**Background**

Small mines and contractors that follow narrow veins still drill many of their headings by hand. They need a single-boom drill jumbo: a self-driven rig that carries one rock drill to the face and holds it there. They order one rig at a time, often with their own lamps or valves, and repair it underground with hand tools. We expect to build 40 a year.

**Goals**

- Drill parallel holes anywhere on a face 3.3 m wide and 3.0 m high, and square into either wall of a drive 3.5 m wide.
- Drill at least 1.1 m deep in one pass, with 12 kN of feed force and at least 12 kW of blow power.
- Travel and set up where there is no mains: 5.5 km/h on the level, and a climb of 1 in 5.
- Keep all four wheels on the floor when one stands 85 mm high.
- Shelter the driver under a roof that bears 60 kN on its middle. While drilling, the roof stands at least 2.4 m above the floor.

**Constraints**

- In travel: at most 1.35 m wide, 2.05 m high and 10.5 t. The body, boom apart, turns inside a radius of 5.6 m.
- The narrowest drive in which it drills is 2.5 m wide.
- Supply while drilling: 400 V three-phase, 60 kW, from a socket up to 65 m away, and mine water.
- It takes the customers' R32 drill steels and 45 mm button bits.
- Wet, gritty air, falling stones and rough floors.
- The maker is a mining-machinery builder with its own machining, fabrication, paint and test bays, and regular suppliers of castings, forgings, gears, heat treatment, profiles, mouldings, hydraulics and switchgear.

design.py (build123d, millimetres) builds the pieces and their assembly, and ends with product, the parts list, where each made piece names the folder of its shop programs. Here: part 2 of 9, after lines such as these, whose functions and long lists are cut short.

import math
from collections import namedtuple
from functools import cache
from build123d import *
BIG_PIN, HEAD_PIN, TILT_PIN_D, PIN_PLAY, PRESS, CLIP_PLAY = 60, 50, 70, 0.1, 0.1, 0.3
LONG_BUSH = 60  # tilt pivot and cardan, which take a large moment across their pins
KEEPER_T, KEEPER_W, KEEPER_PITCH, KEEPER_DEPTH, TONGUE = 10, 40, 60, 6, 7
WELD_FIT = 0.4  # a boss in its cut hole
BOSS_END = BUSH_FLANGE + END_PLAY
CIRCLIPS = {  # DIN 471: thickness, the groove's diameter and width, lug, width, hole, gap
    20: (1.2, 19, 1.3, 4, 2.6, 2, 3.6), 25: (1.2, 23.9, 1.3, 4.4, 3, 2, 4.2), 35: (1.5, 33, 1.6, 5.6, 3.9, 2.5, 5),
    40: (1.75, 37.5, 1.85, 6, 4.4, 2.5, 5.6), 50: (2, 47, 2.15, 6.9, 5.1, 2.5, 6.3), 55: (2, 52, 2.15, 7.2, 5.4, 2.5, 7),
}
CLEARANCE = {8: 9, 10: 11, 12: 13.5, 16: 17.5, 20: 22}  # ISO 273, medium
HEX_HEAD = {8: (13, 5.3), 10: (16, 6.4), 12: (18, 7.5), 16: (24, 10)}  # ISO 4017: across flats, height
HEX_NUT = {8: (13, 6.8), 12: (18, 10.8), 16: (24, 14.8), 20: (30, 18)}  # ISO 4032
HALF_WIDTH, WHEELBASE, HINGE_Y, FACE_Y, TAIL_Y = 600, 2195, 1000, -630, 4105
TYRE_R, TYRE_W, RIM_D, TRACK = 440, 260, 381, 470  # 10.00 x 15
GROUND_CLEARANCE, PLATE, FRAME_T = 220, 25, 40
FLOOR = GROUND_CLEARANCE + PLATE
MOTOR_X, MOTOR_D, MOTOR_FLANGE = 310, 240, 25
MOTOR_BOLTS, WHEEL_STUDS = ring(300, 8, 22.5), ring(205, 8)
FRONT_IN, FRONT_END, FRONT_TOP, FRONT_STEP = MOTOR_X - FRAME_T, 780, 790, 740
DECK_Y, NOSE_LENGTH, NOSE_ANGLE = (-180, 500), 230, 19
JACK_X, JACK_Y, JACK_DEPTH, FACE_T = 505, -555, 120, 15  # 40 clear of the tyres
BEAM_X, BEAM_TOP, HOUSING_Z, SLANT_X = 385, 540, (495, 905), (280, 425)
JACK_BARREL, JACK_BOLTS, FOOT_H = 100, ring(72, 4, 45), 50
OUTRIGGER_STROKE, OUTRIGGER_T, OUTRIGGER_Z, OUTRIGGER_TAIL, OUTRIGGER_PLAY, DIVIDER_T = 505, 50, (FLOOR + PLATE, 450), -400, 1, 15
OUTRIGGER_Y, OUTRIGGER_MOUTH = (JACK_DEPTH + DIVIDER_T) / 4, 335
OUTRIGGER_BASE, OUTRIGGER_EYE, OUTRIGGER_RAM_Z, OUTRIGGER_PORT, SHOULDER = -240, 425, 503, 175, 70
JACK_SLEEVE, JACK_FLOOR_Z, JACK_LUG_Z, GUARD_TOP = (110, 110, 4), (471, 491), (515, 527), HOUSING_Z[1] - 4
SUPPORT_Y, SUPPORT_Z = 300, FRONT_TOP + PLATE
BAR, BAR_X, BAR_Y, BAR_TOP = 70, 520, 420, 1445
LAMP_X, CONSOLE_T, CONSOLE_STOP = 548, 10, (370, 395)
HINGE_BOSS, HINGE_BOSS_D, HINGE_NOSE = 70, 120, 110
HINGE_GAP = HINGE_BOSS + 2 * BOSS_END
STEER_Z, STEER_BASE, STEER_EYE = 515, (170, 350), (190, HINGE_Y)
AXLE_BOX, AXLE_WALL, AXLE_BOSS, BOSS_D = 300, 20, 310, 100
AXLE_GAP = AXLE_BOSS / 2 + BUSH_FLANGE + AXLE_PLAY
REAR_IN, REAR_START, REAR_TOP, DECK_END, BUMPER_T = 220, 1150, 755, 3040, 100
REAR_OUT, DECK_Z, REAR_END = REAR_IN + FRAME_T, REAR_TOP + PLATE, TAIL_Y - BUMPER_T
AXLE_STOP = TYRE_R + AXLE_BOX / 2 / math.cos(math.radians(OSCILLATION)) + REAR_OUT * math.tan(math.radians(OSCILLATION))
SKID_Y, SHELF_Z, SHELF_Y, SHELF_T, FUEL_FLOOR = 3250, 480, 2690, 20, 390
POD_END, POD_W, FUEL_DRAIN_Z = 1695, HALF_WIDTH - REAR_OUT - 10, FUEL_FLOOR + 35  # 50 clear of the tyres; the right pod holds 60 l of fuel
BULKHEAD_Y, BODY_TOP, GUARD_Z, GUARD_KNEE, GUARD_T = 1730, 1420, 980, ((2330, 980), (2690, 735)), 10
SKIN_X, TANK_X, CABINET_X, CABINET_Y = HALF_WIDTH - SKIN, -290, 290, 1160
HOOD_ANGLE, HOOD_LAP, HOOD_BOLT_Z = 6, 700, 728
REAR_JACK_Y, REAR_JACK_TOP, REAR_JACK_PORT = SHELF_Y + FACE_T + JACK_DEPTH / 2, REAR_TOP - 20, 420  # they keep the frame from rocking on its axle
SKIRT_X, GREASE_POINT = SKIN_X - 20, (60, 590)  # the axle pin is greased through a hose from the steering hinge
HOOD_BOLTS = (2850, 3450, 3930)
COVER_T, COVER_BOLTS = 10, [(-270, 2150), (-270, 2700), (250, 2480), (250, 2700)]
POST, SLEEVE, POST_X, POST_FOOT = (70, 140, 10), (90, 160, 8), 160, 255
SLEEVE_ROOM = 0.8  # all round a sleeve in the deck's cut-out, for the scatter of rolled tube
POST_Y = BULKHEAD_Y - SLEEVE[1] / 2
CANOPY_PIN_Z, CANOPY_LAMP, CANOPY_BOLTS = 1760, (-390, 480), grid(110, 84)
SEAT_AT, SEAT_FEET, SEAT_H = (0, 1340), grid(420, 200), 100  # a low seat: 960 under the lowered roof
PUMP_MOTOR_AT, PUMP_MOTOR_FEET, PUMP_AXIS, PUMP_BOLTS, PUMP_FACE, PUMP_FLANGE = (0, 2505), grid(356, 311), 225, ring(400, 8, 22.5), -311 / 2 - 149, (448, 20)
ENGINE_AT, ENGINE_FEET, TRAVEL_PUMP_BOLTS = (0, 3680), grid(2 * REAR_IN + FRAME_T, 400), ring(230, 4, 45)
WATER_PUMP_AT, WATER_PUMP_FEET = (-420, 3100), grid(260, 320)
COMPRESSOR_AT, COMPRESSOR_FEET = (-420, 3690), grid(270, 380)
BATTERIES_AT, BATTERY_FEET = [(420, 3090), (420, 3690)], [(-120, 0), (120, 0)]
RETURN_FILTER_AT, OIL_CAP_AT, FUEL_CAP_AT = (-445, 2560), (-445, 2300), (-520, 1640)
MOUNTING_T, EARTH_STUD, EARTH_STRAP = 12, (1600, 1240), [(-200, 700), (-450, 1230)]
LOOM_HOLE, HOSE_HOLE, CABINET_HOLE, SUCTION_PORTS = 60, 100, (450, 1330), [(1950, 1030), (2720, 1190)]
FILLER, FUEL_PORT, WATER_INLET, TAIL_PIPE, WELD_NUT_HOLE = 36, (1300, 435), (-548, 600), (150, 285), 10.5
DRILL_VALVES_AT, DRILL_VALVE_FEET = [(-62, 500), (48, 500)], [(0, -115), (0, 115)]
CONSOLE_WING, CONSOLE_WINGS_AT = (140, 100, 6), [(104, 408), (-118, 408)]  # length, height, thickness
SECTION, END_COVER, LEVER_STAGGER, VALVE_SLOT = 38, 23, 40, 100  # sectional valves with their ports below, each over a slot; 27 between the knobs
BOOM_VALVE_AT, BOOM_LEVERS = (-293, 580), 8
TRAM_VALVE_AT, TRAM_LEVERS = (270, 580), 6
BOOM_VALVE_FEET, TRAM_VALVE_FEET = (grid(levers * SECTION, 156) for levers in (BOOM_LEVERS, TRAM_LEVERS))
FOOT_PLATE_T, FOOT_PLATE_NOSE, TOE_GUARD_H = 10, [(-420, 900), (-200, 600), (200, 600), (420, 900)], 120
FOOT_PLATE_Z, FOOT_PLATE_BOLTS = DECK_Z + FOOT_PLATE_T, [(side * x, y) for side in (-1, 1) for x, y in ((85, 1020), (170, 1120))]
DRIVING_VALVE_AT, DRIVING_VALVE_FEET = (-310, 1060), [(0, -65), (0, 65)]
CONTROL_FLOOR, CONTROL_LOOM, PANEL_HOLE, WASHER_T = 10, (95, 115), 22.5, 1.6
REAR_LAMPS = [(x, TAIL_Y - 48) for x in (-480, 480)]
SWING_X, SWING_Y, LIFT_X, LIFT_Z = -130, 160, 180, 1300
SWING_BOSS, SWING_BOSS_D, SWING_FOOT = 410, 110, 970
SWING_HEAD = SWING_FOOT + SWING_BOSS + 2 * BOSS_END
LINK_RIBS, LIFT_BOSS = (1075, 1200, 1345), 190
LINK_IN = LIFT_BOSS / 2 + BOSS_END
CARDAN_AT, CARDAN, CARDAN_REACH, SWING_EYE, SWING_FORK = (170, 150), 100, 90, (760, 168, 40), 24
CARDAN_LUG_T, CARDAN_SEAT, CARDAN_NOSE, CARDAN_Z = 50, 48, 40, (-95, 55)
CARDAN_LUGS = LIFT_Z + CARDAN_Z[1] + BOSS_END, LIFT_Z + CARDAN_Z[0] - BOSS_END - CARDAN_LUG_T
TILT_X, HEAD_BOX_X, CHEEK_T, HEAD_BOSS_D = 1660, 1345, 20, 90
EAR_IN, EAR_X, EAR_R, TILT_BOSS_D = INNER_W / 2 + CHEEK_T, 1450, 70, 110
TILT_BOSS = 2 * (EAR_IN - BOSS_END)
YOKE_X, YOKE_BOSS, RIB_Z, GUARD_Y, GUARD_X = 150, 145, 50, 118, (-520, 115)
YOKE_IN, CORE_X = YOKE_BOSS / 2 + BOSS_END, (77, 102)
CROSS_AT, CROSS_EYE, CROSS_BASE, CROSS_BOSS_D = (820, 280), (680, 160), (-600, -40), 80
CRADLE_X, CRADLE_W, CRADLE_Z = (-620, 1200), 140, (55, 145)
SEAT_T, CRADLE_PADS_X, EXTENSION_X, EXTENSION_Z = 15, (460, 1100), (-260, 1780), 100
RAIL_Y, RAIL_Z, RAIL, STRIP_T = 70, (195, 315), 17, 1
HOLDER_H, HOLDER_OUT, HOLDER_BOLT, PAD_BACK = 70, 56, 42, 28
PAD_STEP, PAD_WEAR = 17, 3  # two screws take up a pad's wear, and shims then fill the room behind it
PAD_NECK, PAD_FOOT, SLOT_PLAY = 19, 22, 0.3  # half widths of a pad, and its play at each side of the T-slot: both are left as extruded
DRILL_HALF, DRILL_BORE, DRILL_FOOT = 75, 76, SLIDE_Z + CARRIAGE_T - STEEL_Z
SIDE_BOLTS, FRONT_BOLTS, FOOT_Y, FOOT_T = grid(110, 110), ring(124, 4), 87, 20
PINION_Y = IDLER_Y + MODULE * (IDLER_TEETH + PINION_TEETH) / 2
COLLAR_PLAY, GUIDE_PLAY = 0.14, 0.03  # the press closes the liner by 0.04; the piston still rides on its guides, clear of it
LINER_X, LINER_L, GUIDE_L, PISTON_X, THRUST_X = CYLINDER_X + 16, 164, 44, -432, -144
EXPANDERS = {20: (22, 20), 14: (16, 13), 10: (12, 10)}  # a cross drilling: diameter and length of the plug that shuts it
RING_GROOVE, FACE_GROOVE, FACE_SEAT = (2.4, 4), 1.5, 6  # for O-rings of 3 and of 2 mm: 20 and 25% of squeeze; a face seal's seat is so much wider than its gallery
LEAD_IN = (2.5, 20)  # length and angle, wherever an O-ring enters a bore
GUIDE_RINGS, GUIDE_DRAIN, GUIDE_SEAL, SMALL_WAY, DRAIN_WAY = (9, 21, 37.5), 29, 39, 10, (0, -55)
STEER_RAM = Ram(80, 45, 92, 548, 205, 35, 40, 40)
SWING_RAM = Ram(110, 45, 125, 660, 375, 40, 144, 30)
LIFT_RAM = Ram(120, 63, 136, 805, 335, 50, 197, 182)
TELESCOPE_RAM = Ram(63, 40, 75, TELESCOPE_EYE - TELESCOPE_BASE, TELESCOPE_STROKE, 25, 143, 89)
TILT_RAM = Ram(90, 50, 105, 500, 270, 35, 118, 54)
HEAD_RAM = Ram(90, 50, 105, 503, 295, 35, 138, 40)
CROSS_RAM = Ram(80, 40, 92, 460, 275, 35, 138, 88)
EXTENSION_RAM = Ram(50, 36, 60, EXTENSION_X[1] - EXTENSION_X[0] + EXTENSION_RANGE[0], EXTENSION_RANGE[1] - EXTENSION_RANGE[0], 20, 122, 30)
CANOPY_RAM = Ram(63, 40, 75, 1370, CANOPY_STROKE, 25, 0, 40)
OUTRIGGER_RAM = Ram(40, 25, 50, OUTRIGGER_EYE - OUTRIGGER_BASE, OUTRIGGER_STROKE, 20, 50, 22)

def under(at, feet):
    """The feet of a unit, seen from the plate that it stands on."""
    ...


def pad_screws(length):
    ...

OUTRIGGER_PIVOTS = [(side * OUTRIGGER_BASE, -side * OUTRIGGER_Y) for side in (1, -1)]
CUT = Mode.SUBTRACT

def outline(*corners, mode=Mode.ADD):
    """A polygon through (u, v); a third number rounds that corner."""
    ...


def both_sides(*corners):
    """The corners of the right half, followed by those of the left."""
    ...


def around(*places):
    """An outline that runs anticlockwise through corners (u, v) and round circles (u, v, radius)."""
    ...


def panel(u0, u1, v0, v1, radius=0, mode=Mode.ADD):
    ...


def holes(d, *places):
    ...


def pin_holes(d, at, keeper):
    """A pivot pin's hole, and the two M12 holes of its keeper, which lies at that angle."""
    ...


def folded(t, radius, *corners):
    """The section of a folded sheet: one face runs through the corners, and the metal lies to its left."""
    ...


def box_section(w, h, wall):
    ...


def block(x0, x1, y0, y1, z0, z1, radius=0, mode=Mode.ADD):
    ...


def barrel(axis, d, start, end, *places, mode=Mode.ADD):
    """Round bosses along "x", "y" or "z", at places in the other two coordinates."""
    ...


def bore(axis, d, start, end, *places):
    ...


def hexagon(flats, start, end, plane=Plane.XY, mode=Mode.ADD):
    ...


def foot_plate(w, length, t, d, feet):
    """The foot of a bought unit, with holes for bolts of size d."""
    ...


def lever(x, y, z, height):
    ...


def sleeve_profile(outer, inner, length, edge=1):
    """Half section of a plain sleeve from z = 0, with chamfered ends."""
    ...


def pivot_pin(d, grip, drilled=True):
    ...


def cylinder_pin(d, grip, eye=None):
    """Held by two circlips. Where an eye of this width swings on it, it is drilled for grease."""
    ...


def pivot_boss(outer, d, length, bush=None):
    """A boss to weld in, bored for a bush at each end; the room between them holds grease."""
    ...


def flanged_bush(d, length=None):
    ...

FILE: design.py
def slide_pad(length):
    tip = RAIL + (STRIP_T + 0.2) * math.sqrt(2)
    with BuildPart() as pad:
        with BuildSketch(Plane.YZ.offset(-length / 2)):
            half = [(PAD_BACK, PAD_FOOT), (PAD_STEP, PAD_FOOT), (PAD_STEP, PAD_NECK), (3, PAD_NECK), (3, tip - 3)]
            outline(*((y, -z) for y, z in reversed(half)), *half, (tip, 0))
        extrude(amount=length)
        bore("y", 9, PAD_BACK - 5, PAD_BACK, *((x, 0) for x in pad_screws(length)))  # for the tips of the screws that set its play
    return pad.part


def grommet(d):
    barrel("z", d, -COVER_T - 3, 0)
    for z in (0, -COVER_T - 3):
        barrel("z", d + 6, z, z + 3)
    bore("z", d - 6, -COVER_T - 3, 3)


def valve_bank(levers, height, handle, feet):
    length = levers * SECTION + 2 * END_COVER
    with BuildPart() as bank:
        foot_plate(length, 180, 10, 10, feet)
        block(-length / 2, length / 2, -62, 62, 9, height, 5)
        for k in range(levers):
            lever(SECTION * (k - (levers - 1) / 2), 5 + LEVER_STAGGER * (k % 2), height - 2, handle)
    return bank.part


def drill_outline(lobe=0, feet=False):
    """Section of a drill housing: a square with bevelled corners, with a lobe for the gears or with feet."""
    h, c = DRILL_HALF, 18
    outline(*both_sides((h - c, -h), (h, c - h), (h, h - c), (h - c, h)))
    if lobe:
        around((h, c - h), (PINION_Y, -20, lobe), (PINION_Y, 20, lobe), (h, h - c))
    if feet:
        outline(*both_sides((FOOT_Y + 16, DRILL_FOOT), (FOOT_Y + 16, DRILL_FOOT + FOOT_T), (h, DRILL_FOOT + FOOT_T, 2.5), (h, c - h)))


def ring_groove(z, d=DRILL_BORE):
    """A groove for an O-ring in the outside of a sleeve that fits this bore."""
    depth, width = RING_GROOVE
    panel(d / 2 - depth, d / 2, z - width / 2, z + width / 2, mode=CUT)


def cross_drilling(axis, face, x):
    """Joins a small way to the drill's bore, from the side or from below; an expander shuts its mouth."""
    plug, deep = EXPANDERS[SMALL_WAY]
    bore(axis, SMALL_WAY, face, -30, (x, 0))
    bore(axis, plug, face, face + deep, (x, 0))


def lead_in(d, x, inward):
    """The cone that eases an O-ring into a bore along x."""
    length, angle = LEAD_IN
    add(Solid.make_cone(d / 2 + length * math.tan(math.radians(angle)), d / 2, length, Plane((x, 0, 0), z_dir=(inward, 0, 0))), mode=CUT)


def expander(drilling):
    d, length = EXPANDERS[drilling]
    with BuildPart() as plug:
        barrel("z", d, -length, 0)
        bore("z", 0.75 * d, -d / 8, 0)
    return plug.part


def piston_guide(d):
    with BuildPart() as guide:
        with BuildSketch(Plane.XZ):
            sleeve_profile(DRILL_BORE - GUIDE_PLAY, d, GUIDE_L)
            for z in GUIDE_RINGS:
                ring_groove(z)
            panel(DRILL_BORE / 2 - 2, DRILL_BORE / 2, GUIDE_DRAIN - 4, GUIDE_DRAIN + 4, mode=CUT)
            panel(d / 2, d / 2 + 1.5, GUIDE_DRAIN - 4, GUIDE_DRAIN, mode=CUT)  # gathers the leak
            panel(d / 2, d / 2 + 5, GUIDE_SEAL - 7.5, GUIDE_SEAL, mode=CUT)  # for the piston's seal
        revolve(axis=Axis.Z)
        bore("y", 3, 0, DRILL_BORE / 2, (0, GUIDE_DRAIN - 2))
    return guide.part


def cup_seal(d):
    """As sold: the heel lies on z = 0, and the lips, 5.8 across for a room of 5, open toward the pressure."""
    r = d / 2
    with BuildPart() as seal:
        with BuildSketch(Plane.XZ):
            outline((r + 0.3, 0), (r + 4.7, 0), (r + 5.3, 5.7), (r + 4.8, 7), (r + 3.1, 7), (r + 2.5, 3.8), (r + 1.9, 7), (r + 0.2, 7), (r - 0.5, 5.7))
        revolve(axis=Axis.Z)
    return seal.part


def ram_room(ram):
    """Where the bore starts, the piston's length, and where the barrel ends."""
    neck = ram.pin + (22 if ram is SWING_RAM else 15)
    return neck + 20, min(50, ram.bore // 2), ram.closed - ram.pin - 18


@cache
def make_barrel(ram):
    """A welded barrel along x from its rear pin, with an eye, a fork (boom swing) or a flange (canopy)."""
    start, piston, front = ram_room(ram)
    with BuildPart() as part:
        barrel("x", ram.tube, start - 20, front)
        chamfer(part.edges().filter_by(GeomType.CIRCLE), 3)
        if ram.rear:
            barrel("y", 2 * ram.pin, -ram.rear / 2, ram.rear / 2)
            neck = ram.rear if ram is SWING_RAM else min(ram.rear, ram.bore - 10)
            block(0, start - 15, -neck / 2, neck / 2, -0.8 * ram.pin, 0.8 * ram.pin)
            bore("y", ram.pin, -ram.rear / 2, ram.rear / 2)
        if ram is SWING_RAM:
            block(-ram.pin, start - 20, -CARDAN / 2 - 1, CARDAN / 2 + 1, -ram.pin, ram.pin, mode=CUT)
        if ram is CANOPY_RAM:
            seat = DECK_Z - CANOPY_PIN_Z + ram.closed
            block(seat, seat + 20, -60, 60, -72, 72)
            bore("x", CLEARANCE[12], seat, seat + 20, *((v, u) for u, v in CANOPY_BOLTS))
            block(start - 100, start - 15, -25, 25, -25, 25)  # counterbalance valve, on the base: a burst hose can't drop the roof
        if ram is EXTENSION_RAM:
            block(start + 20, start + 110, 20, 58, -25, 25)  # counterbalance valve
            steady, (w, h) = CRADLE_X[1] - EXTENSION_X[0] - 70, (CRADLE_W / 2 - 8.5, (CRADLE_Z[1] - CRADLE_Z[0]) / 2 - 8.5)
            block(steady, steady + 40, -w, w, -h, h, 6)  # lies in the cradle's mouth, and halves the length that can buckle
        if ram is TELESCOPE_RAM:
            block(-25, 25, -45, 45, -68, -18)  # twin counterbalance valve, in the base: a burst hose can't drop the inner boom
        if ram not in (TELESCOPE_RAM, EXTENSION_RAM, CANOPY_RAM, OUTRIGGER_RAM):
            block(start + 20, start + 110, -25, 25, ram.bore / 2 - 10, ram.tube / 2 + 28)  # counterbalance valve
            barrel("z", 26, 0, ram.tube / 2 + 14, (front - 90, 0))
            barrel("x", 12, start + 100, front - 90, (0, ram.tube / 2 + 7))
        bore("x", ram.bore, start, start + ram.stroke + piston)
        bore("x", ram.rod + 0.1, start, front)
    return part.part


@cache
def make_rod(ram):
    """The piston and chromed rod, along -x from the front pin; the boom swing's ends in a spherical bearing."""
    start, piston, _ = ram_room(ram)
    tail, eye = start - ram.closed, ram.pin + (5 if ram is SWING_RAM else 0)
    with BuildPart() as part:
        barrel("x", ram.bore - 0.1, tail, tail + piston)
        barrel("x", ram.rod, tail, -eye - (20 if ram is SWING_RAM else 10))
        if ram is SWING_RAM:
            barrel("z", 2 * eye, -ram.front / 2, ram.front / 2)
            block(-eye - 22, 0, -19.5, 19.5, -ram.front / 2, ram.front / 2)
            Sphere(27.1, mode=CUT)
            for z in (11, -ram.front / 2):  # room for the ball to lean
                bore("z", 58, z, z + ram.front / 2 - 11)
        else:
            barrel("y", 2 * eye, -ram.front / 2, ram.front / 2)
            neck = min(ram.front, 0.7 * ram.rod)
            block(-eye - 12, 0, -neck / 2, neck / 2, -0.35 * ram.rod, 0.35 * ram.rod)
            bore("y", ram.pin, -ram.front / 2, ram.front / 2)
    return part.part


@cache
def make_bolt(d, length):
    flats, height = HEX_HEAD[d]
    with BuildPart() as bolt:
        hexagon(flats, 0, height)
        barrel("z", d, -length, 0)
    return bolt.part


@cache
def make_cap_screw(d, length):
    with BuildPart() as screw:
        barrel("z", 1.5 * d, 0, d)
        barrel("z", d, -length, 0)
        hexagon(d - 2, d / 2, d, mode=CUT)
    return screw.part


@cache
def make_set_screw(d, length):
    with BuildPart() as screw:
        barrel("z", d, -length, 0)
        hexagon(d / 2, -d / 2, 0, mode=CUT)
    return screw.part


@cache
def make_stud(d, length):
    with BuildPart() as stud:
        barrel("z", d, -length, 0)
    return stud.part


@cache
def make_nut(d):
    flats, height = HEX_NUT[d]
    with BuildPart() as nut:
        hexagon(flats, 0, height)
        bore("z", d, 0, height)
    return nut.part


@cache
def make_lock_nut(d):
    flats, height = HEX_NUT[d]
    with BuildPart() as nut:
        hexagon(flats, 0, height)
        barrel("z", 0.9 * flats, height, height + 0.3 * d)  # nylon insert
        bore("z", d, 0, height + 0.3 * d)
    return nut.part


@cache
def make_thin_nut(d):
    with BuildPart() as nut:
        hexagon(HEX_NUT[d][0], 0, d / 2)
        bore("z", d, 0, d / 2)
    return nut.part


@cache
def make_dowel(d, length):
    with BuildPart() as dowel:
        barrel("z", d, 0, length)
        chamfer(dowel.edges().filter_by(GeomType.CIRCLE), d / 10)
    return dowel.part


@cache
def make_o_ring(d, cord):
    with BuildPart() as o_ring:
        Torus((d + cord) / 2, cord / 2)
    return o_ring.part


@cache
def make_circlip(d):
    t, groove, _, lug, width, hole, gap = CIRCLIPS[d]
    inner, across = groove / 2 - 0.03, gap / 2 + hole  # it springs onto the groove's floor
    with BuildPart() as clip:
        with BuildSketch() as flat:
            with Locations((0, 0.2 * width)):
                Circle(inner + 0.8 * width)
            with Locations((-across, -0.6 * inner), (across, -0.6 * inner)):
                Rectangle(2 * hole, inner + lug, align=(Align.CENTER, Align.MAX))
            Circle(inner + lug, mode=Mode.INTERSECT)
            Circle(inner, mode=CUT)
            Rectangle(gap, inner + 2 * lug, align=(Align.CENTER, Align.MAX), mode=CUT)
            fillet(flat.vertices(), 0.15 * width)
            down = math.sqrt((inner + lug - hole) ** 2 - across**2)
            holes(hole, (-across, -down), (across, -down))
        extrude(amount=t)
    return clip.part


# Grease nipple DIN 71412 A, M10 x 1
GREASE_NIPPLE_D = 10  # thread, major diameter
GREASE_NIPPLE_DEEP = 5.5  # length of the thread
GREASE_NIPPLE_AF = 11  # hexagon, across flats
GREASE_NIPPLE_BODY = 3  # height of the hexagon
GREASE_NIPPLE_ANGLE = 0  # the head's lean from the thread's axis
GREASE_NIPPLE_Z = 3  # height at which the head's axis leaves the thread's
GREASE_NIPPLE_OUT = 0  # along the head's axis to its foot
GREASE_NIPPLE_HEAD = 6.5  # diameter of the head's bead, which the coupler grips


def make_grease_nipple_nipple():
    lean = math.radians(GREASE_NIPPLE_ANGLE)
    along = (math.sin(lean), 0, math.cos(lean))
    with BuildPart() as nipple:
        Cylinder(GREASE_NIPPLE_D / 2, GREASE_NIPPLE_DEEP, align=(Align.CENTER, Align.CENTER, Align.MAX))
        chamfer(nipple.edges().group_by(Axis.Z)[0], 0.6)
        with BuildSketch():
            RegularPolygon(GREASE_NIPPLE_AF / 2, 6, major_radius=False, rotation=30)  # a flat faces +x
        extrude(amount=GREASE_NIPPLE_BODY)
        with BuildSketch(Plane(origin=(0, 0, GREASE_NIPPLE_Z), x_dir=(along[2], 0, -along[0]), z_dir=(0, -1, 0))):  # half the head
            f = GREASE_NIPPLE_OUT
            Polygon((0, 0), (3, 0), (3, f), (2.45, f + 1.4), (2.45, f + 2.8), (GREASE_NIPPLE_HEAD / 2, f + 3.8), (GREASE_NIPPLE_HEAD / 2, f + 4.9), (1.6, f + 7.5), (0, f + 7.5), align=None)
        revolve(axis=Axis((0, 0, GREASE_NIPPLE_Z), along))
        with Locations(Plane(origin=(0, 0, GREASE_NIPPLE_Z), x_dir=(along[2], 0, -along[0]), z_dir=along).offset(GREASE_NIPPLE_OUT + 7.5)):
            Cylinder(1, 1, mode=Mode.SUBTRACT)
            with Locations((0, 0, -0.9)):
                Sphere(0.9)  # the ball that closes it
        with Locations((0, 0, -GREASE_NIPPLE_DEEP)):
            Cylinder(1.25, GREASE_NIPPLE_DEEP + GREASE_NIPPLE_Z, align=(Align.CENTER, Align.CENTER, Align.MIN), mode=Mode.SUBTRACT)
    return nipple.part


# Taper roller bearing 30212
TAPER_ROLLER_BEARING_BORE = 60  # bore
TAPER_ROLLER_BEARING_OD = 110  # outside diameter
TAPER_ROLLER_BEARING_T = 23.75  # width in all, back to back
TAPER_ROLLER_BEARING_B = 22  # width of the inner ring
TAPER_ROLLER_BEARING_CW = 19  # width of the outer ring
TAPER_ROLLER_BEARING_RI = 2  # inner ring: corner radius at the back, smallest
TAPER_ROLLER_BEARING_RO = 1.5  # outer ring: corner radius at the back, smallest
TAPER_ROLLER_BEARING_ROLLER = 11.8  # roller diameter, middle
TAPER_ROLLER_BEARING_N = 19  # rollers
TAPER_ROLLER_BEARING_ANGLE = 14.931  # outer raceway from the axis
TAPER_ROLLER_BEARING_LEAN = 13.126  # roller axis from the shaft's axis
TAPER_ROLLER_BEARING_APEX = -170.172  # height where the cones meet
TAPER_ROLLER_BEARING_S = 187.151  # from there to the roller's middle


def make_taper_roller_bearing_outer_ring():
    slope = math.tan(math.radians(TAPER_ROLLER_BEARING_ANGLE))
    with BuildPart() as ring:
        Cylinder(TAPER_ROLLER_BEARING_OD / 2, TAPER_ROLLER_BEARING_CW, align=(Align.CENTER, Align.CENTER, Align.MIN))
        fillet(ring.edges().filter_by(GeomType.CIRCLE).sort_by(Axis.Z)[0], TAPER_ROLLER_BEARING_RO)
        Cone(0.04 - TAPER_ROLLER_BEARING_APEX * slope, 0.04 + (TAPER_ROLLER_BEARING_CW - TAPER_ROLLER_BEARING_APEX) * slope, TAPER_ROLLER_BEARING_CW, align=(Align.CENTER, Align.CENTER, Align.MIN), mode=Mode.SUBTRACT)
    return ring.part


def make_taper_roller_bearing_inner_ring():
    half = math.radians(TAPER_ROLLER_BEARING_ANGLE - TAPER_ROLLER_BEARING_LEAN)  # the roller's own taper
    slope = math.tan(math.radians(TAPER_ROLLER_BEARING_LEAN) - half)
    long = 0.68 * TAPER_ROLLER_BEARING_B
    low, high = TAPER_ROLLER_BEARING_T - 0.87 * TAPER_ROLLER_BEARING_B, TAPER_ROLLER_BEARING_T - 0.19 * TAPER_ROLLER_BEARING_B  # the raceway lies between two ribs
    r_low, r_high = (low - TAPER_ROLLER_BEARING_APEX) * slope + 0.05, (high - TAPER_ROLLER_BEARING_APEX) * slope + 0.05
    cage = (TAPER_ROLLER_BEARING_BORE + TAPER_ROLLER_BEARING_OD) / 4 + 0.2 * TAPER_ROLLER_BEARING_ROLLER
    flare = 0.41 * TAPER_ROLLER_BEARING_B * math.tan(math.radians(TAPER_ROLLER_BEARING_LEAN))
    with BuildPart() as ring:
        with Locations((0, 0, (low + high) / 2)):
            Cone(cage - flare, cage + flare, 0.82 * TAPER_ROLLER_BEARING_B)
            Cone(cage - flare - 0.12 * TAPER_ROLLER_BEARING_ROLLER, cage + flare - 0.12 * TAPER_ROLLER_BEARING_ROLLER, 0.82 * TAPER_ROLLER_BEARING_B, mode=Mode.SUBTRACT)
        with Locations(*[Rot(0, 0, 360 * k / TAPER_ROLLER_BEARING_N) * Pos(0, 0, TAPER_ROLLER_BEARING_APEX) * Rot(0, TAPER_ROLLER_BEARING_LEAN, 0) * Pos(0, 0, TAPER_ROLLER_BEARING_S) for k in range(TAPER_ROLLER_BEARING_N)]):
            Cone((TAPER_ROLLER_BEARING_S - long / 2) * math.tan(half), (TAPER_ROLLER_BEARING_S + long / 2) * math.tan(half), long)
        with BuildSketch(Plane.XZ):
            Polygon((TAPER_ROLLER_BEARING_BORE / 2, TAPER_ROLLER_BEARING_T - TAPER_ROLLER_BEARING_B), (r_low + 0.12 * TAPER_ROLLER_BEARING_ROLLER, TAPER_ROLLER_BEARING_T - TAPER_ROLLER_BEARING_B), (r_low + 0.12 * TAPER_ROLLER_BEARING_ROLLER, low), (r_low, low), (r_high, high),
                    (r_high + 0.35 * TAPER_ROLLER_BEARING_ROLLER, high), (r_high + 0.35 * TAPER_ROLLER_BEARING_ROLLER, TAPER_ROLLER_BEARING_T), (TAPER_ROLLER_BEARING_BORE / 2, TAPER_ROLLER_BEARING_T), align=None)
        revolve(axis=Axis.Z)
        fillet(ring.edges().filter_by(GeomType.CIRCLE).group_by(Axis.Z)[-1].sort_by(SortBy.RADIUS)[0], TAPER_ROLLER_BEARING_RI)
    return ring.part


CUP_OVERSIZE = 0.06  # a drawn cup is sold this much larger than its seat, and is held by that alone

# Needle bearing HK3022, in the idler
HK3022_BORE = 30  # shaft diameter, inside the needles
HK3022_OD = 37  # outside diameter, once pressed in
HK3022_L = 22  # width
HK3022_NEEDLE = 2.5  # needle diameter
HK3022_N = 31  # needles
HK3022_WALL = 1.0  # cup wall


def make_hk3022_cup():
    with BuildPart() as cup:
        Cylinder((HK3022_OD + CUP_OVERSIZE) / 2, HK3022_L)
        fillet(cup.edges().filter_by(GeomType.CIRCLE), 0.8 * HK3022_WALL)  # drawn and rolled over
        Cylinder(HK3022_OD / 2 - HK3022_WALL, HK3022_L - 2 * HK3022_WALL, mode=Mode.SUBTRACT)
        Cylinder(HK3022_BORE / 2 + 0.2 * HK3022_NEEDLE, HK3022_L, mode=Mode.SUBTRACT)  # the lips keep the cage in
    return Pos(0, 0, HK3022_L / 2) * cup.part


def make_hk3022_needles():
    middle, room = (HK3022_BORE + HK3022_NEEDLE) / 2, HK3022_L - 2 * HK3022_WALL
    with BuildPart() as needles:
        Cylinder(middle + 0.25 * HK3022_NEEDLE, room - 0.2)  # the cage
        Cylinder(middle - 0.2 * HK3022_NEEDLE, room, mode=Mode.SUBTRACT)
        with PolarLocations(middle, HK3022_N):
            Cylinder(HK3022_NEEDLE / 2 - 0.01, room - 0.4 * HK3022_NEEDLE - 0.6)
    return Pos(0, 0, HK3022_L / 2) * needles.part


# Needle bearing HK2520, at the pinion's tip
HK2520_BORE = 25  # shaft diameter, inside the needles
HK2520_OD = 32  # outside diameter, once pressed in
HK2520_L = 20  # width
HK2520_NEEDLE = 2.5  # needle diameter
HK2520_N = 26  # needles
HK2520_WALL = 1.0  # cup wall


def make_hk2520_cup():
    with BuildPart() as cup:
        Cylinder((HK2520_OD + CUP_OVERSIZE) / 2, HK2520_L)
        fillet(cup.edges().filter_by(GeomType.CIRCLE), 0.8 * HK2520_WALL)  # drawn and rolled over
        Cylinder(HK2520_OD / 2 - HK2520_WALL, HK2520_L - 2 * HK2520_WALL, mode=Mode.SUBTRACT)
        Cylinder(HK2520_BORE / 2 + 0.2 * HK2520_NEEDLE, HK2520_L, mode=Mode.SUBTRACT)  # the lips keep the cage in
    return Pos(0, 0, HK2520_L / 2) * cup.part


def make_hk2520_needles():
    middle, room = (HK2520_BORE + HK2520_NEEDLE) / 2, HK2520_L - 2 * HK2520_WALL
    with BuildPart() as needles:
        Cylinder(middle + 0.25 * HK2520_NEEDLE, room - 0.2)  # the cage
        Cylinder(middle - 0.2 * HK2520_NEEDLE, room, mode=Mode.SUBTRACT)
        with PolarLocations(middle, HK2520_N):
            Cylinder(HK2520_NEEDLE / 2 - 0.01, room - 0.4 * HK2520_NEEDLE - 0.6)
    return Pos(0, 0, HK2520_L / 2) * needles.part


# Needle bearing HK4020, behind the pinion's teeth
HK4020_BORE = 40  # shaft diameter, inside the needles
HK4020_OD = 47  # outside diameter, once pressed in
HK4020_L = 20  # width
HK4020_NEEDLE = 2.5  # needle diameter
HK4020_N = 41  # needles
HK4020_WALL = 1.0  # cup wall


def make_hk4020_cup():
    with BuildPart() as cup:
        Cylinder((HK4020_OD + CUP_OVERSIZE) / 2, HK4020_L)
        fillet(cup.edges().filter_by(GeomType.CIRCLE), 0.8 * HK4020_WALL)  # drawn and rolled over
        Cylinder(HK4020_OD / 2 - HK4020_WALL, HK4020_L - 2 * HK4020_WALL, mode=Mode.SUBTRACT)
        Cylinder(HK4020_BORE / 2 + 0.2 * HK4020_NEEDLE, HK4020_L, mode=Mode.SUBTRACT)  # the lips keep the cage in
    return Pos(0, 0, HK4020_L / 2) * cup.part


def make_hk4020_needles():
    middle, room = (HK4020_BORE + HK4020_NEEDLE) / 2, HK4020_L - 2 * HK4020_WALL
    with BuildPart() as needles:
        Cylinder(middle + 0.25 * HK4020_NEEDLE, room - 0.2)  # the cage
        Cylinder(middle - 0.2 * HK4020_NEEDLE, room, mode=Mode.SUBTRACT)
        with PolarLocations(middle, HK4020_N):
            Cylinder(HK4020_NEEDLE / 2 - 0.01, room - 0.4 * HK4020_NEEDLE - 0.6)
    return Pos(0, 0, HK4020_L / 2) * needles.part


# ---------------------------------------------------------------- Pins, bosses and bushes
@cache
def make_pin_20x70():
    return cylinder_pin(20, 56)


@cache
def make_pin_20x154():
    return cylinder_pin(20, 140)


@cache
def make_pin_25x86():
    return cylinder_pin(25, 72)


@cache
def make_pin_25x174():
    return cylinder_pin(25, 160)


@cache
def make_pin_25x198():
    return cylinder_pin(25, 184.4)


@cache
def make_pin_35x96():
    return cylinder_pin(35, 82, STEER_RAM.rear)


@cache
def make_pin_35x106():
    return cylinder_pin(35, 92, HEAD_RAM.front)


@cache
def make_pin_35x120():
    return cylinder_pin(35, 106, TILT_RAM.front)


@cache
def make_pin_35x144():
    return cylinder_pin(35, 130, CROSS_RAM.front)


@cache
def make_pin_35x174():
    return cylinder_pin(35, 160, TILT_RAM.rear)


@cache
def make_pin_35x184():
    return cylinder_pin(35, 170, HEAD_RAM.rear)


@cache
def make_pin_40x102():
    return cylinder_pin(40, 88, SWING_RAM.front)


@cache
def make_pin_40x158():
    return cylinder_pin(40, SWING_RAM.rear, CARDAN)


@cache
def make_pin_50x248():
    return cylinder_pin(50, 234.4, LIFT_RAM.front)


@cache
def make_pin_50x263():
    return cylinder_pin(50, 249, LIFT_RAM.rear)


@cache
def make_hinge_pin():
    # Upper and lower pin of the steering hinge
    return pivot_pin(BIG_PIN, HINGE_GAP + 2 * PLATE)


@cache
def make_axle_pin():
    # The rear axle rocks on it
    return pivot_pin(BIG_PIN, 2 * (AXLE_GAP + PLATE))


@cache
def make_swing_pin():
    return pivot_pin(BIG_PIN, SWING_HEAD - SWING_FOOT + 2 * PLATE)


@cache
def make_lift_pin():
    return pivot_pin(BIG_PIN, 2 * (LINK_IN + PLATE))


@cache
def make_cardan_pin():
    return pivot_pin(BIG_PIN, CARDAN_LUGS[0] - CARDAN_LUGS[1] + CARDAN_LUG_T, drilled=False)


@cache
def make_tilt_pin():
    return pivot_pin(TILT_PIN_D, 2 * (EAR_IN + PLATE), drilled=False)


@cache
def make_yoke_pin():
    return pivot_pin(HEAD_PIN, 2 * (YOKE_IN + PLATE))


@cache
def make_cross_pin():
    return pivot_pin(HEAD_PIN, CRADLE_W + 40)


@cache
def make_hinge_boss():
    return pivot_boss(HINGE_BOSS_D, BIG_PIN, HINGE_BOSS)


@cache
def make_axle_boss():
    return pivot_boss(BOSS_D, BIG_PIN, AXLE_BOSS)


@cache
def make_swing_boss():
    return pivot_boss(SWING_BOSS_D, BIG_PIN, SWING_BOSS)


@cache
def make_lift_boss():
    return pivot_boss(BOSS_D, BIG_PIN, LIFT_BOSS)


@cache
def make_tilt_boss():
    with BuildPart() as part:
        add(pivot_boss(TILT_BOSS_D, TILT_PIN_D, TILT_BOSS, LONG_BUSH))
        bore("y", 10, -TILT_BOSS_D / 2, 0)  # M10 x 1 for the grease nipple
    return part.part


@cache
def make_yoke_boss():
    return pivot_boss(HEAD_BOSS_D, HEAD_PIN, YOKE_BOSS)


@cache
def make_cross_boss():
    return pivot_boss(CROSS_BOSS_D, HEAD_PIN, CRADLE_W - 2 * BOSS_END)


@cache
def make_big_bush():
    return flanged_bush(BIG_PIN)


@cache
def make_head_bush():
    return flanged_bush(HEAD_PIN)


@cache
def make_tilt_bush():
    return flanged_bush(TILT_PIN_D, LONG_BUSH)


@cache
def make_long_bush():
    return flanged_bush(BIG_PIN, LONG_BUSH)


@cache
def make_keeper():
    with BuildPart() as part:
        with BuildSketch():
            RectangleRounded(KEEPER_PITCH + KEEPER_W, KEEPER_W, 6)
            panel(-TONGUE / 2, TONGUE / 2, -KEEPER_W / 2 - TONGUE, 0)
            holes(CLEARANCE[12], (-KEEPER_PITCH / 2, 0), (KEEPER_PITCH / 2, 0))
        extrude(amount=KEEPER_T)
    return part.part


# ---------------------------------------------------------------- Front frame
@cache
def make_front_belly():
    # Floor of the front frame
    with BuildPart() as part:
        with BuildSketch():
            panel(-MOTOR_X, MOTOR_X, JACK_Y + JACK_DEPTH / 2, FRONT_END)
            holes(HOSE_HOLE, (0, 560))  # drain
        extrude(amount=PLATE)
    return part.part


@cache
def make_front_side():
    with BuildPart() as part:
        with BuildSketch(Plane.YZ):
            start, slope = JACK_Y + JACK_DEPTH / 2 + FACE_T, math.radians(NOSE_ANGLE)
            brow = (DECK_Y[0] - NOSE_LENGTH * math.cos(slope), FRONT_TOP - NOSE_LENGTH * math.sin(slope))
            outline((start, FLOOR), (FRONT_END, FLOOR), (FRONT_END, FRONT_STEP), (DECK_Y[1] + 60, FRONT_STEP), (DECK_Y[1], FRONT_TOP), (DECK_Y[0], FRONT_TOP), brow, (start, BEAM_TOP))
            holes(MOTOR_D + 2, (0, TYRE_R))
            holes(16, *under((0, TYRE_R), MOTOR_BOLTS))
        extrude(amount=FRAME_T)
    return part.part


@cache
def make_front_wall():
    # Cross wall behind the wheel motors
    with BuildPart() as part:
        with BuildSketch(Plane.XZ):
            panel(-FRONT_IN, FRONT_IN, FLOOR, FRONT_STEP)
            panel(70, 255, STEER_Z - 70, STEER_Z + 100, 25, CUT)
            panel(-215, -25, 380, 640, 40, CUT)  # hoses and looms
        extrude(amount=PLATE, dir=(0, 1, 0))
    return part.part


@cache
def make_front_deck():
    with BuildPart() as part:
        with BuildSketch():
            panel(-MOTOR_X, MOTOR_X, *DECK_Y)
            holes(140, (20, 420), (-170, 420))
        extrude(amount=PLATE)
    return part.part


@cache
def make_front_lid():
    with BuildPart() as part:
        with BuildSketch():
            panel(-MOTOR_X, MOTOR_X, DECK_Y[1] + 60, FRONT_END)
            holes(8, EARTH_STRAP[0])
        extrude(amount=15)
    return part.part


@cache
def make_brow_plate():
    with BuildPart() as part:
        with BuildSketch():
            panel(-MOTOR_X, MOTOR_X, -NOSE_LENGTH, 0)
        extrude(amount=15)
    return part.part

@cache
def make_hinge_tongue():
    # Front half of the steering hinge
    with BuildPart() as part:
        with BuildSketch():
            around((-FRONT_IN, FRONT_END), (FRONT_IN, FRONT_END), (0, HINGE_Y, HINGE_NOSE - 10))
            holes(HINGE_BOSS_D + WELD_FIT, (0, HINGE_Y))
        extrude(amount=FRAME_T)
    return part.part


@cache
def make_steering_base_lug():
    # Holds the steering cylinder
    with BuildPart() as part:
        with BuildSketch():
            around((FRONT_IN, STEER_BASE[1] - 150), (FRONT_IN, STEER_BASE[1] + 40), (*STEER_BASE, 42))
            holes(STEER_RAM.pin, STEER_BASE)
        extrude(amount=20)
    return part.part


@cache
def make_jack_beam_face():
    with BuildPart() as part:
        with BuildSketch(Plane.XZ):
            outline(*both_sides((BEAM_X, FLOOR), (BEAM_X, HOUSING_Z[0]), (HALF_WIDTH, HOUSING_Z[0]), (HALF_WIDTH, GUARD_TOP), (SLANT_X[1], GUARD_TOP), (SLANT_X[0], BEAM_TOP, 30)))
        extrude(amount=FACE_T, dir=(0, 1, 0))
    return part.part


@cache
def make_jack_beam_saddle():
    with BuildPart() as part:
        with BuildSketch(Plane.XZ):
            folded(10, 25, (SLANT_X[1], GUARD_TOP), (SLANT_X[0], BEAM_TOP), (-SLANT_X[0], BEAM_TOP), (-SLANT_X[1], GUARD_TOP))
        extrude(amount=JACK_DEPTH, dir=(0, 1, 0))
        bore("z", OUTRIGGER_RAM.pin + 0.5, BEAM_TOP - 10, BEAM_TOP, *under((0, JACK_DEPTH / 2), OUTRIGGER_PIVOTS))
        bore("z", 32, BEAM_TOP - 10, BEAM_TOP, *((side * OUTRIGGER_PORT, JACK_DEPTH / 2 + side * OUTRIGGER_Y) for side in (1, -1)))  # for hoses
    return part.part


@cache
def make_jack_beam_pan():
    # The outrigger beams slide on it
    with BuildPart() as part:
        with BuildSketch():
            Rectangle(2 * BEAM_X, JACK_DEPTH)
        extrude(amount=PLATE)
    return part.part


@cache
def make_jack_beam_divider():
    # Parts the two outrigger beams
    # Its welds lie in bevels and are dressed flush, so that the beams pass; the bevels are not drawn
    with BuildPart() as part:
        with BuildSketch(Plane.XZ):
            panel(-OUTRIGGER_MOUTH, OUTRIGGER_MOUTH, *OUTRIGGER_Z)
        extrude(amount=DIVIDER_T, dir=(0, 1, 0))
    return part.part


@cache
def make_jack_beam_guide():
    # A loaded outrigger beam bears up against its end
    with BuildPart() as part:
        with BuildSketch():
            Rectangle(2 * OUTRIGGER_MOUTH, JACK_DEPTH)
            holes(16, *OUTRIGGER_PIVOTS)
        extrude(amount=PLATE)
    return part.part


@cache
def make_outrigger_beam():
    # Right out, 230 stay in the box, and 70 kN on the jack bend it with 180 MPa
    with BuildPart() as part:
        with BuildSketch(Plane.XZ):
            low, high = OUTRIGGER_Z[0] + OUTRIGGER_PLAY / 2, OUTRIGGER_Z[1] - OUTRIGGER_PLAY / 2
            tail, neck, sleeve, top = OUTRIGGER_TAIL - JACK_X, OUTRIGGER_MOUTH + 17 - JACK_X, -JACK_SLEEVE[0] / 2, HOUSING_Z[1] - 35
            nose = [(BEAM_X - JACK_X, low), (-64, 400), (-64, JACK_FLOOR_Z[1]), (sleeve, JACK_FLOOR_Z[1] + 15)]
            outline((tail, low + 6), (tail + 15, low), *nose, (sleeve, top), (sleeve - 20, top), (neck, 640), (neck, high, 15), (tail + 15, high), (tail, high - 6))
        extrude(amount=OUTRIGGER_T, dir=(0, 1, 0))
    return part.part


@cache
def make_jack_sleeve():
    # Ties the jack's cap to the outrigger beam
    with BuildPart() as part:
        with BuildSketch():
            box_section(*JACK_SLEEVE)
        extrude(amount=HOUSING_Z[1] - JACK_FLOOR_Z[1])
    return part.part


@cache
def make_outrigger_lug():
    # With the jack's floor, the fork of the outrigger's rod
    with BuildPart() as part:
        with BuildSketch():
            eye, sleeve = (OUTRIGGER_EYE - JACK_X, -OUTRIGGER_Y), -JACK_SLEEVE[0] / 2
            around((sleeve, eye[1] - 15), (sleeve, 0), (*eye, 23))
            holes(OUTRIGGER_RAM.pin, eye)
        extrude(amount=JACK_LUG_Z[1] - JACK_LUG_Z[0])
    return part.part


@cache
def make_jack_floor():
    with BuildPart() as part:
        with BuildSketch():
            out, half, eye = HALF_WIDTH - JACK_X, JACK_DEPTH / 2 + FACE_T, OUTRIGGER_EYE - JACK_X
            outline((out, -half, 8), (out, half, 8), (-64, half), (-64, 0), (eye - 30, 0, 8), (eye - 30, -half, 8))
            holes(JACK_BARREL + 0.6, (0, 0))
            holes(OUTRIGGER_RAM.pin, (eye, -OUTRIGGER_Y))
        extrude(amount=JACK_FLOOR_Z[1] - JACK_FLOOR_Z[0])
    return part.part


@cache
def make_jack_wall():
    with BuildPart() as part:
        with BuildSketch(Plane.YZ):
            panel(4 - JACK_DEPTH / 2, JACK_DEPTH / 2 - 4, JACK_FLOOR_Z[1], HOUSING_Z[1])
        extrude(amount=10)
    return part.part


@cache
def make_jack_cap():
    with BuildPart() as part:
        with BuildSketch():
            panel(SLANT_X[1] - JACK_X, HALF_WIDTH - JACK_X, -JACK_DEPTH / 2 - FACE_T, JACK_DEPTH / 2 + FACE_T, 8)
            holes(CLEARANCE[12], *JACK_BOLTS)
            holes(30, (0, 0))
        extrude(amount=20)
    return part.part


@cache
def make_jack_foot():
    with BuildPart() as part:
        with BuildSketch(Plane.XZ):
            outline((12, 0), (53, 0), (55, 2), (55, 14), (32, 30), (32, FOOT_H - 2), (30, FOOT_H), (12, FOOT_H))
        revolve(axis=Axis.Z)
    return part.part


@cache
def make_support_back():
    with BuildPart() as part:
        with BuildSketch(Plane.XZ):
            panel(-MOTOR_X, MOTOR_X, SUPPORT_Z, SWING_HEAD + PLATE)
            panel(60, 250, 930, 1125, 40, CUT)
        extrude(amount=FRAME_T, dir=(0, 1, 0))
    return part.part


@cache
def make_support_gusset():
    with BuildPart() as part:
        with BuildSketch(Plane.YZ):
            y = SUPPORT_Y + FRAME_T
            outline((y, SUPPORT_Z), (DECK_Y[1], SUPPORT_Z), (DECK_Y[1], 950), (BAR_Y + BAR, BAR_TOP - BAR), (BAR_Y, BAR_TOP - BAR), (BAR_Y, SWING_HEAD + PLATE), (y, SWING_HEAD + PLATE))
        extrude(amount=FRAME_T)
    return part.part


@cache
def make_support_rib():
    # Stiffens the support behind its upper shelf
    with BuildPart() as part:
        with BuildSketch():
            panel(-FRONT_IN, FRONT_IN, SUPPORT_Y + FRAME_T, BAR_Y)
        extrude(amount=PLATE)
    return part.part


@cache
def make_swing_shelf():
    with BuildPart() as part:
        with BuildSketch():
            around((SWING_X + 170, SUPPORT_Y), (SWING_X - 170, SUPPORT_Y), (SWING_X, SWING_Y, 85))
            pin_holes(BIG_PIN, (SWING_X, SWING_Y), 90)
        extrude(amount=PLATE)
    return part.part


@cache
def make_shelf_post():
    with BuildPart() as part:
        with BuildSketch(Plane.YZ):
            outline((20, SUPPORT_Z), (SUPPORT_Y, SUPPORT_Z), (SUPPORT_Y, SWING_FOOT - PLATE), (130, SWING_FOOT - PLATE))
        extrude(amount=PLATE)
    return part.part


@cache
def make_cardan_lug():
    with BuildPart() as part:
        with BuildSketch():
            around((CARDAN_AT[0] + 110, SUPPORT_Y), (CARDAN_AT[0] - 90, SUPPORT_Y), (*CARDAN_AT, 60))
            pin_holes(BIG_PIN, CARDAN_AT, 90)
        extrude(amount=CARDAN_LUG_T)
    return part.part


@cache
def make_lamp_bar():
    with BuildPart() as part:
        with BuildSketch(Plane.YZ):
            box_section(BAR, BAR, 5)
        extrude(amount=2 * BAR_X)
    return part.part


@cache
def make_lamp_bracket():
    with BuildPart() as part:
        with BuildSketch(Plane.YZ):
            folded(8, 16, (110, 8), (-25, 8), (-25, -125))
        extrude(amount=100)
        bore("z", CLEARANCE[12], 0, 8, (LAMP_X - BAR_X + 50, 50), (BAR_X - LAMP_X + 50, 50))
    return part.part


@cache
def make_console_plate():
    with BuildPart() as part:
        with BuildSketch():
            panel(-468, 468, 365, 680, 15)
            holes(10, *(hole for at in DRILL_VALVES_AT for hole in under(at, DRILL_VALVE_FEET)), *under(BOOM_VALVE_AT, BOOM_VALVE_FEET), *under(TRAM_VALVE_AT, TRAM_VALVE_FEET))
            holes(PANEL_HOLE, CONSOLE_STOP)
            for x, _ in DRILL_VALVES_AT:
                panel(x - 42, x + 42, 500, 596, 15, CUT)
            for at, levers in ((BOOM_VALVE_AT, BOOM_LEVERS), (TRAM_VALVE_AT, TRAM_LEVERS)):
                with Locations(at):
                    RectangleRounded(levers * SECTION, VALVE_SLOT, 15, mode=CUT)
        extrude(amount=CONSOLE_T)
    return part.part


@cache
def make_console_wing():
    # Fends flying rock off the sides of the drilling valves
    with BuildPart() as part:
        length, height, t = CONSOLE_WING
        with BuildSketch(Plane.XZ):
            outline((0, 0), (length, 0), (length, 10), (15, height), (0, height))
        extrude(amount=t / 2, both=True)
    return part.part


@cache
def make_hose_guard():
    with BuildPart() as part:
        with BuildSketch(Plane.YZ):
            outline((BAR_Y + BAR, BAR_TOP - BAR), (230, BAR_TOP - BAR, 20), (230, 1020, 40), (BAR_Y + BAR, 1020, 20))
        extrude(amount=8)
    return part.part


@cache
def make_front_mudguard():
    with BuildPart() as part:
        with BuildSketch(Plane.YZ):
            folded(GUARD_T, 16, (490, 420), (490, 705), (220, 925), (-20, 925))
        extrude(amount=HALF_WIDTH - MOTOR_X)
    return part.part


# ---------------------------------------------------------------- Rear frame
@cache
def make_rear_belly():
    # Floor of the rear frame
    with BuildPart() as part:
        with BuildSketch():
            around((0, HINGE_Y, HINGE_NOSE), (REAR_OUT, REAR_START), (REAR_OUT, WHEELBASE - AXLE_GAP), (-REAR_OUT, WHEELBASE - AXLE_GAP), (-REAR_OUT, REAR_START))
            holes(BIG_PIN, (0, HINGE_Y))
        extrude(amount=PLATE)
    return part.part


@cache
def make_tail_belly():
    # Floor behind the axle
    with BuildPart() as part:
        with BuildSketch():
            panel(-REAR_OUT, REAR_OUT, WHEELBASE + AXLE_GAP, SKID_Y)
        extrude(amount=PLATE)
    return part.part


@cache
def make_skid_plate():
    # Rises under the tail
    with BuildPart() as part:
        with BuildSketch():
            panel(-REAR_OUT, REAR_OUT, 0, 780)
            panel(TAIL_PIPE[0] - 40, TAIL_PIPE[0] + 40, 700, 780, mode=CUT)  # for the exhaust
            holes(HOSE_HOLE, (0, 400))  # drain
        extrude(amount=PLATE)
    return part.part


@cache
def make_rear_side():
    # Main beam of the rear frame, arched over the axle
    with BuildPart() as part:
        with BuildSketch(Plane.YZ):
            front, rear = WHEELBASE - AXLE_GAP, WHEELBASE + AXLE_GAP
            outline((REAR_START, FLOOR), (front, FLOOR), (front, AXLE_STOP, 10), (rear, AXLE_STOP, 10), (rear, FLOOR), (SKID_Y, FLOOR), (REAR_END, SHELF_Z), (REAR_END, REAR_TOP), (REAR_START, REAR_TOP))
            holes(HOSE_HOLE, (2900, 620), (3300, 620))
            holes(20, FUEL_PORT)
            holes(LOOM_HOLE, (REAR_JACK_Y, REAR_JACK_PORT))
        extrude(amount=FRAME_T)
        bore("z", 12, REAR_TOP - 28, REAR_TOP, *{(FRAME_T / 2, y) for _, y in under(ENGINE_AT, ENGINE_FEET)})
    return part.part


@cache
def make_rear_wall():
    # Cross wall behind the hinge
    with BuildPart() as part:
        with BuildSketch(Plane.XZ):
            panel(-REAR_IN, REAR_IN, FLOOR, REAR_TOP)
            panel(-195, -25, 380, 640, 40, CUT)  # hoses and looms
            holes(10, GREASE_POINT)  # M10 x 1
        extrude(amount=PLATE, dir=(0, 1, 0))
    return part.part


@cache
def make_hinge_fork():
    # Rear half of the steering hinge
    with BuildPart() as part:
        with BuildSketch():
            around((0, HINGE_Y, HINGE_NOSE), (REAR_OUT, REAR_START), (-REAR_OUT, REAR_START))
            pin_holes(BIG_PIN, (0, HINGE_Y), 90)
        extrude(amount=PLATE)
    return part.part


@cache
def make_steering_eye_lug():
    # Takes the steering rod
    with BuildPart() as part:
        with BuildSketch():
            around((*STEER_EYE, 42), (REAR_OUT, REAR_START), (STEER_EYE[0] - 70, REAR_START))
            holes(STEER_RAM.pin, STEER_EYE)
        extrude(amount=20)
    return part.part


@cache
def make_axle_hanger():
    # Carries the axle pin
    with BuildPart() as part:
        with BuildSketch(Plane.XZ):
            panel(-REAR_IN, REAR_IN, FLOOR, REAR_TOP)
            pin_holes(BIG_PIN, (0, TYRE_R), 90)
            panel(-180, 180, 650, 725, 30, CUT)  # hoses and looms
        extrude(amount=PLATE, dir=(0, 1, 0))
    return part.part


@cache
def make_rear_deck():
    # Carries seat, tanks and pump motor
    with BuildPart() as part:
        with BuildSketch():
            side = [(REAR_OUT, REAR_START), (HALF_WIDTH, REAR_START), (HALF_WIDTH, BULKHEAD_Y), (REAR_OUT, BULKHEAD_Y), (REAR_OUT, DECK_END)]
            around((0, HINGE_Y, HINGE_NOSE), *both_sides(*side))
            pin_holes(BIG_PIN, (0, HINGE_Y), 90)
            with Locations((-POST_X, POST_Y), (POST_X, POST_Y)):
                RectangleRounded(SLEEVE[0] + 2 * SLEEVE_ROOM, SLEEVE[1] + 2 * SLEEVE_ROOM, 1.5 * SLEEVE[2] + SLEEVE_ROOM, mode=CUT)
            holes(CANOPY_RAM.tube + 2, (0, POST_Y))
            holes(12, *under((0, POST_Y), CANOPY_BOLTS), *under(SEAT_AT, SEAT_FEET))
            holes(16, *under(PUMP_MOTOR_AT, PUMP_MOTOR_FEET))
            holes(FILLER, FUEL_CAP_AT)
            holes(10, *FOOT_PLATE_BOLTS)
            holes(140, (-110, 1840), (110, 1840))
        extrude(amount=PLATE)
        bore("z", 8, PLATE - 16, PLATE, EARTH_STRAP[1])  # blind, over the fuel
    return part.part


@cache
def make_foot_plate():
    # Covers the steering hinge, and turns with the seat
    with BuildPart() as part:
        with BuildSketch():
            half = FOOT_PLATE_NOSE[-1][0] + 10
            outline(*((x + math.copysign(10, x), y - 10, 20) for x, y in FOOT_PLATE_NOSE), (half, REAR_START, 20), (-half, REAR_START, 20))
            panel(-60, 60, HINGE_Y - 40, HINGE_Y + 75, 12, CUT)  # for the hinge pin, its keeper and its nipple
            holes(CLEARANCE[10], *FOOT_PLATE_BOLTS)
            holes(10, *under(DRIVING_VALVE_AT, DRIVING_VALVE_FEET))
            holes(80, DRIVING_VALVE_AT)
        extrude(amount=FOOT_PLATE_T)
    return part.part


@cache
def make_toe_guard():
    # Keeps the driver's feet off the front frame
    with BuildPart() as part:
        with BuildSketch():
            folded(5, 10, *FOOT_PLATE_NOSE)
        extrude(amount=TOE_GUARD_H)
    return part.part


@cache
def make_pod_floor():
    # Floor of the boxes between the wheels, and of the fuel tank
    with BuildPart() as part:
        with BuildSketch():
            panel(0, POD_W, REAR_START + 10, POD_END)
        extrude(amount=20)
    return part.part


@cache
def make_pod_front():
    with BuildPart() as part:
        with BuildSketch(Plane.XZ):
            panel(0, POD_W, FLOOR, REAR_TOP)
            holes(20, (POD_W / 2, FUEL_DRAIN_Z))  # drains the fuel tank, and vents the dry box
        extrude(amount=10, dir=(0, 1, 0))
    return part.part


@cache
def make_pod_back():
    # Faces the rear tyre
    with BuildPart() as part:
        with BuildSketch(Plane.XZ):
            panel(0, POD_W, FLOOR, REAR_TOP)
        extrude(amount=10, dir=(0, 1, 0))
    return part.part


@cache
def make_pod_side():
    with BuildPart() as part:
        with BuildSketch(Plane.YZ):
            panel(REAR_START, POD_END + 10, FLOOR, REAR_TOP)
        extrude(amount=10)
    return part.part


@cache
def make_body_bulkhead():
    with BuildPart() as part:
        with BuildSketch(Plane.XZ):
            outline(*both_sides((REAR_OUT, DECK_Z), (REAR_OUT, REAR_TOP), (HALF_WIDTH, REAR_TOP), (HALF_WIDTH, BODY_TOP)))
            holes(HOSE_HOLE, CABINET_HOLE)
        extrude(amount=10, dir=(0, 1, 0))
    return part.part


@cache
def make_bumper():
    # Tail weight against the boom
    with BuildPart() as part:
        with BuildSketch(Plane.XZ):
            panel(-HALF_WIDTH, HALF_WIDTH, SHELF_Z, REAR_TOP)
            holes(30, WATER_INLET)
        extrude(amount=BUMPER_T, dir=(0, 1, 0))
        bore("z", 12, REAR_TOP - 32, REAR_TOP, *((x, y - REAR_END) for x, y in REAR_LAMPS))
    return part.part


@cache
def make_battery_shelf():
    # Left of the engine
    with BuildPart() as part:
        with BuildSketch():
            panel(REAR_OUT, SKIN_X, SHELF_Y, REAR_END)
            holes(10, *(hole for at in BATTERIES_AT for hole in under(at, BATTERY_FEET)))
            holes(JACK_BARREL + 0.6, (JACK_X, REAR_JACK_Y))
        extrude(amount=SHELF_T)
    return part.part


@cache
def make_pump_shelf():
    # Right of the engine
    with BuildPart() as part:
        with BuildSketch():
            panel(-SKIN_X, -REAR_OUT, SHELF_Y, REAR_END)
            holes(10, *under(WATER_PUMP_AT, WATER_PUMP_FEET), *under(COMPRESSOR_AT, COMPRESSOR_FEET))
            holes(JACK_BARREL + 0.6, (-JACK_X, REAR_JACK_Y))
        extrude(amount=SHELF_T)
    return part.part


@cache
def make_skirt():
    with BuildPart() as part:
        with BuildSketch(Plane.YZ):
            panel(SHELF_Y, REAR_END, SHELF_Z + SHELF_T, REAR_TOP)
            holes(10, *((y, HOOD_BOLT_Z) for y in HOOD_BOLTS))
        extrude(amount=20)
    return part.part


@cache
def make_rear_jack_web():
    # Carries a rear jack's load into the main beam
    with BuildPart() as part:
        with BuildSketch(Plane.XZ):
            panel(0, SKIRT_X - REAR_OUT, SHELF_Z + SHELF_T, REAR_TOP)
        extrude(amount=FACE_T, dir=(0, 1, 0))
    return part.part
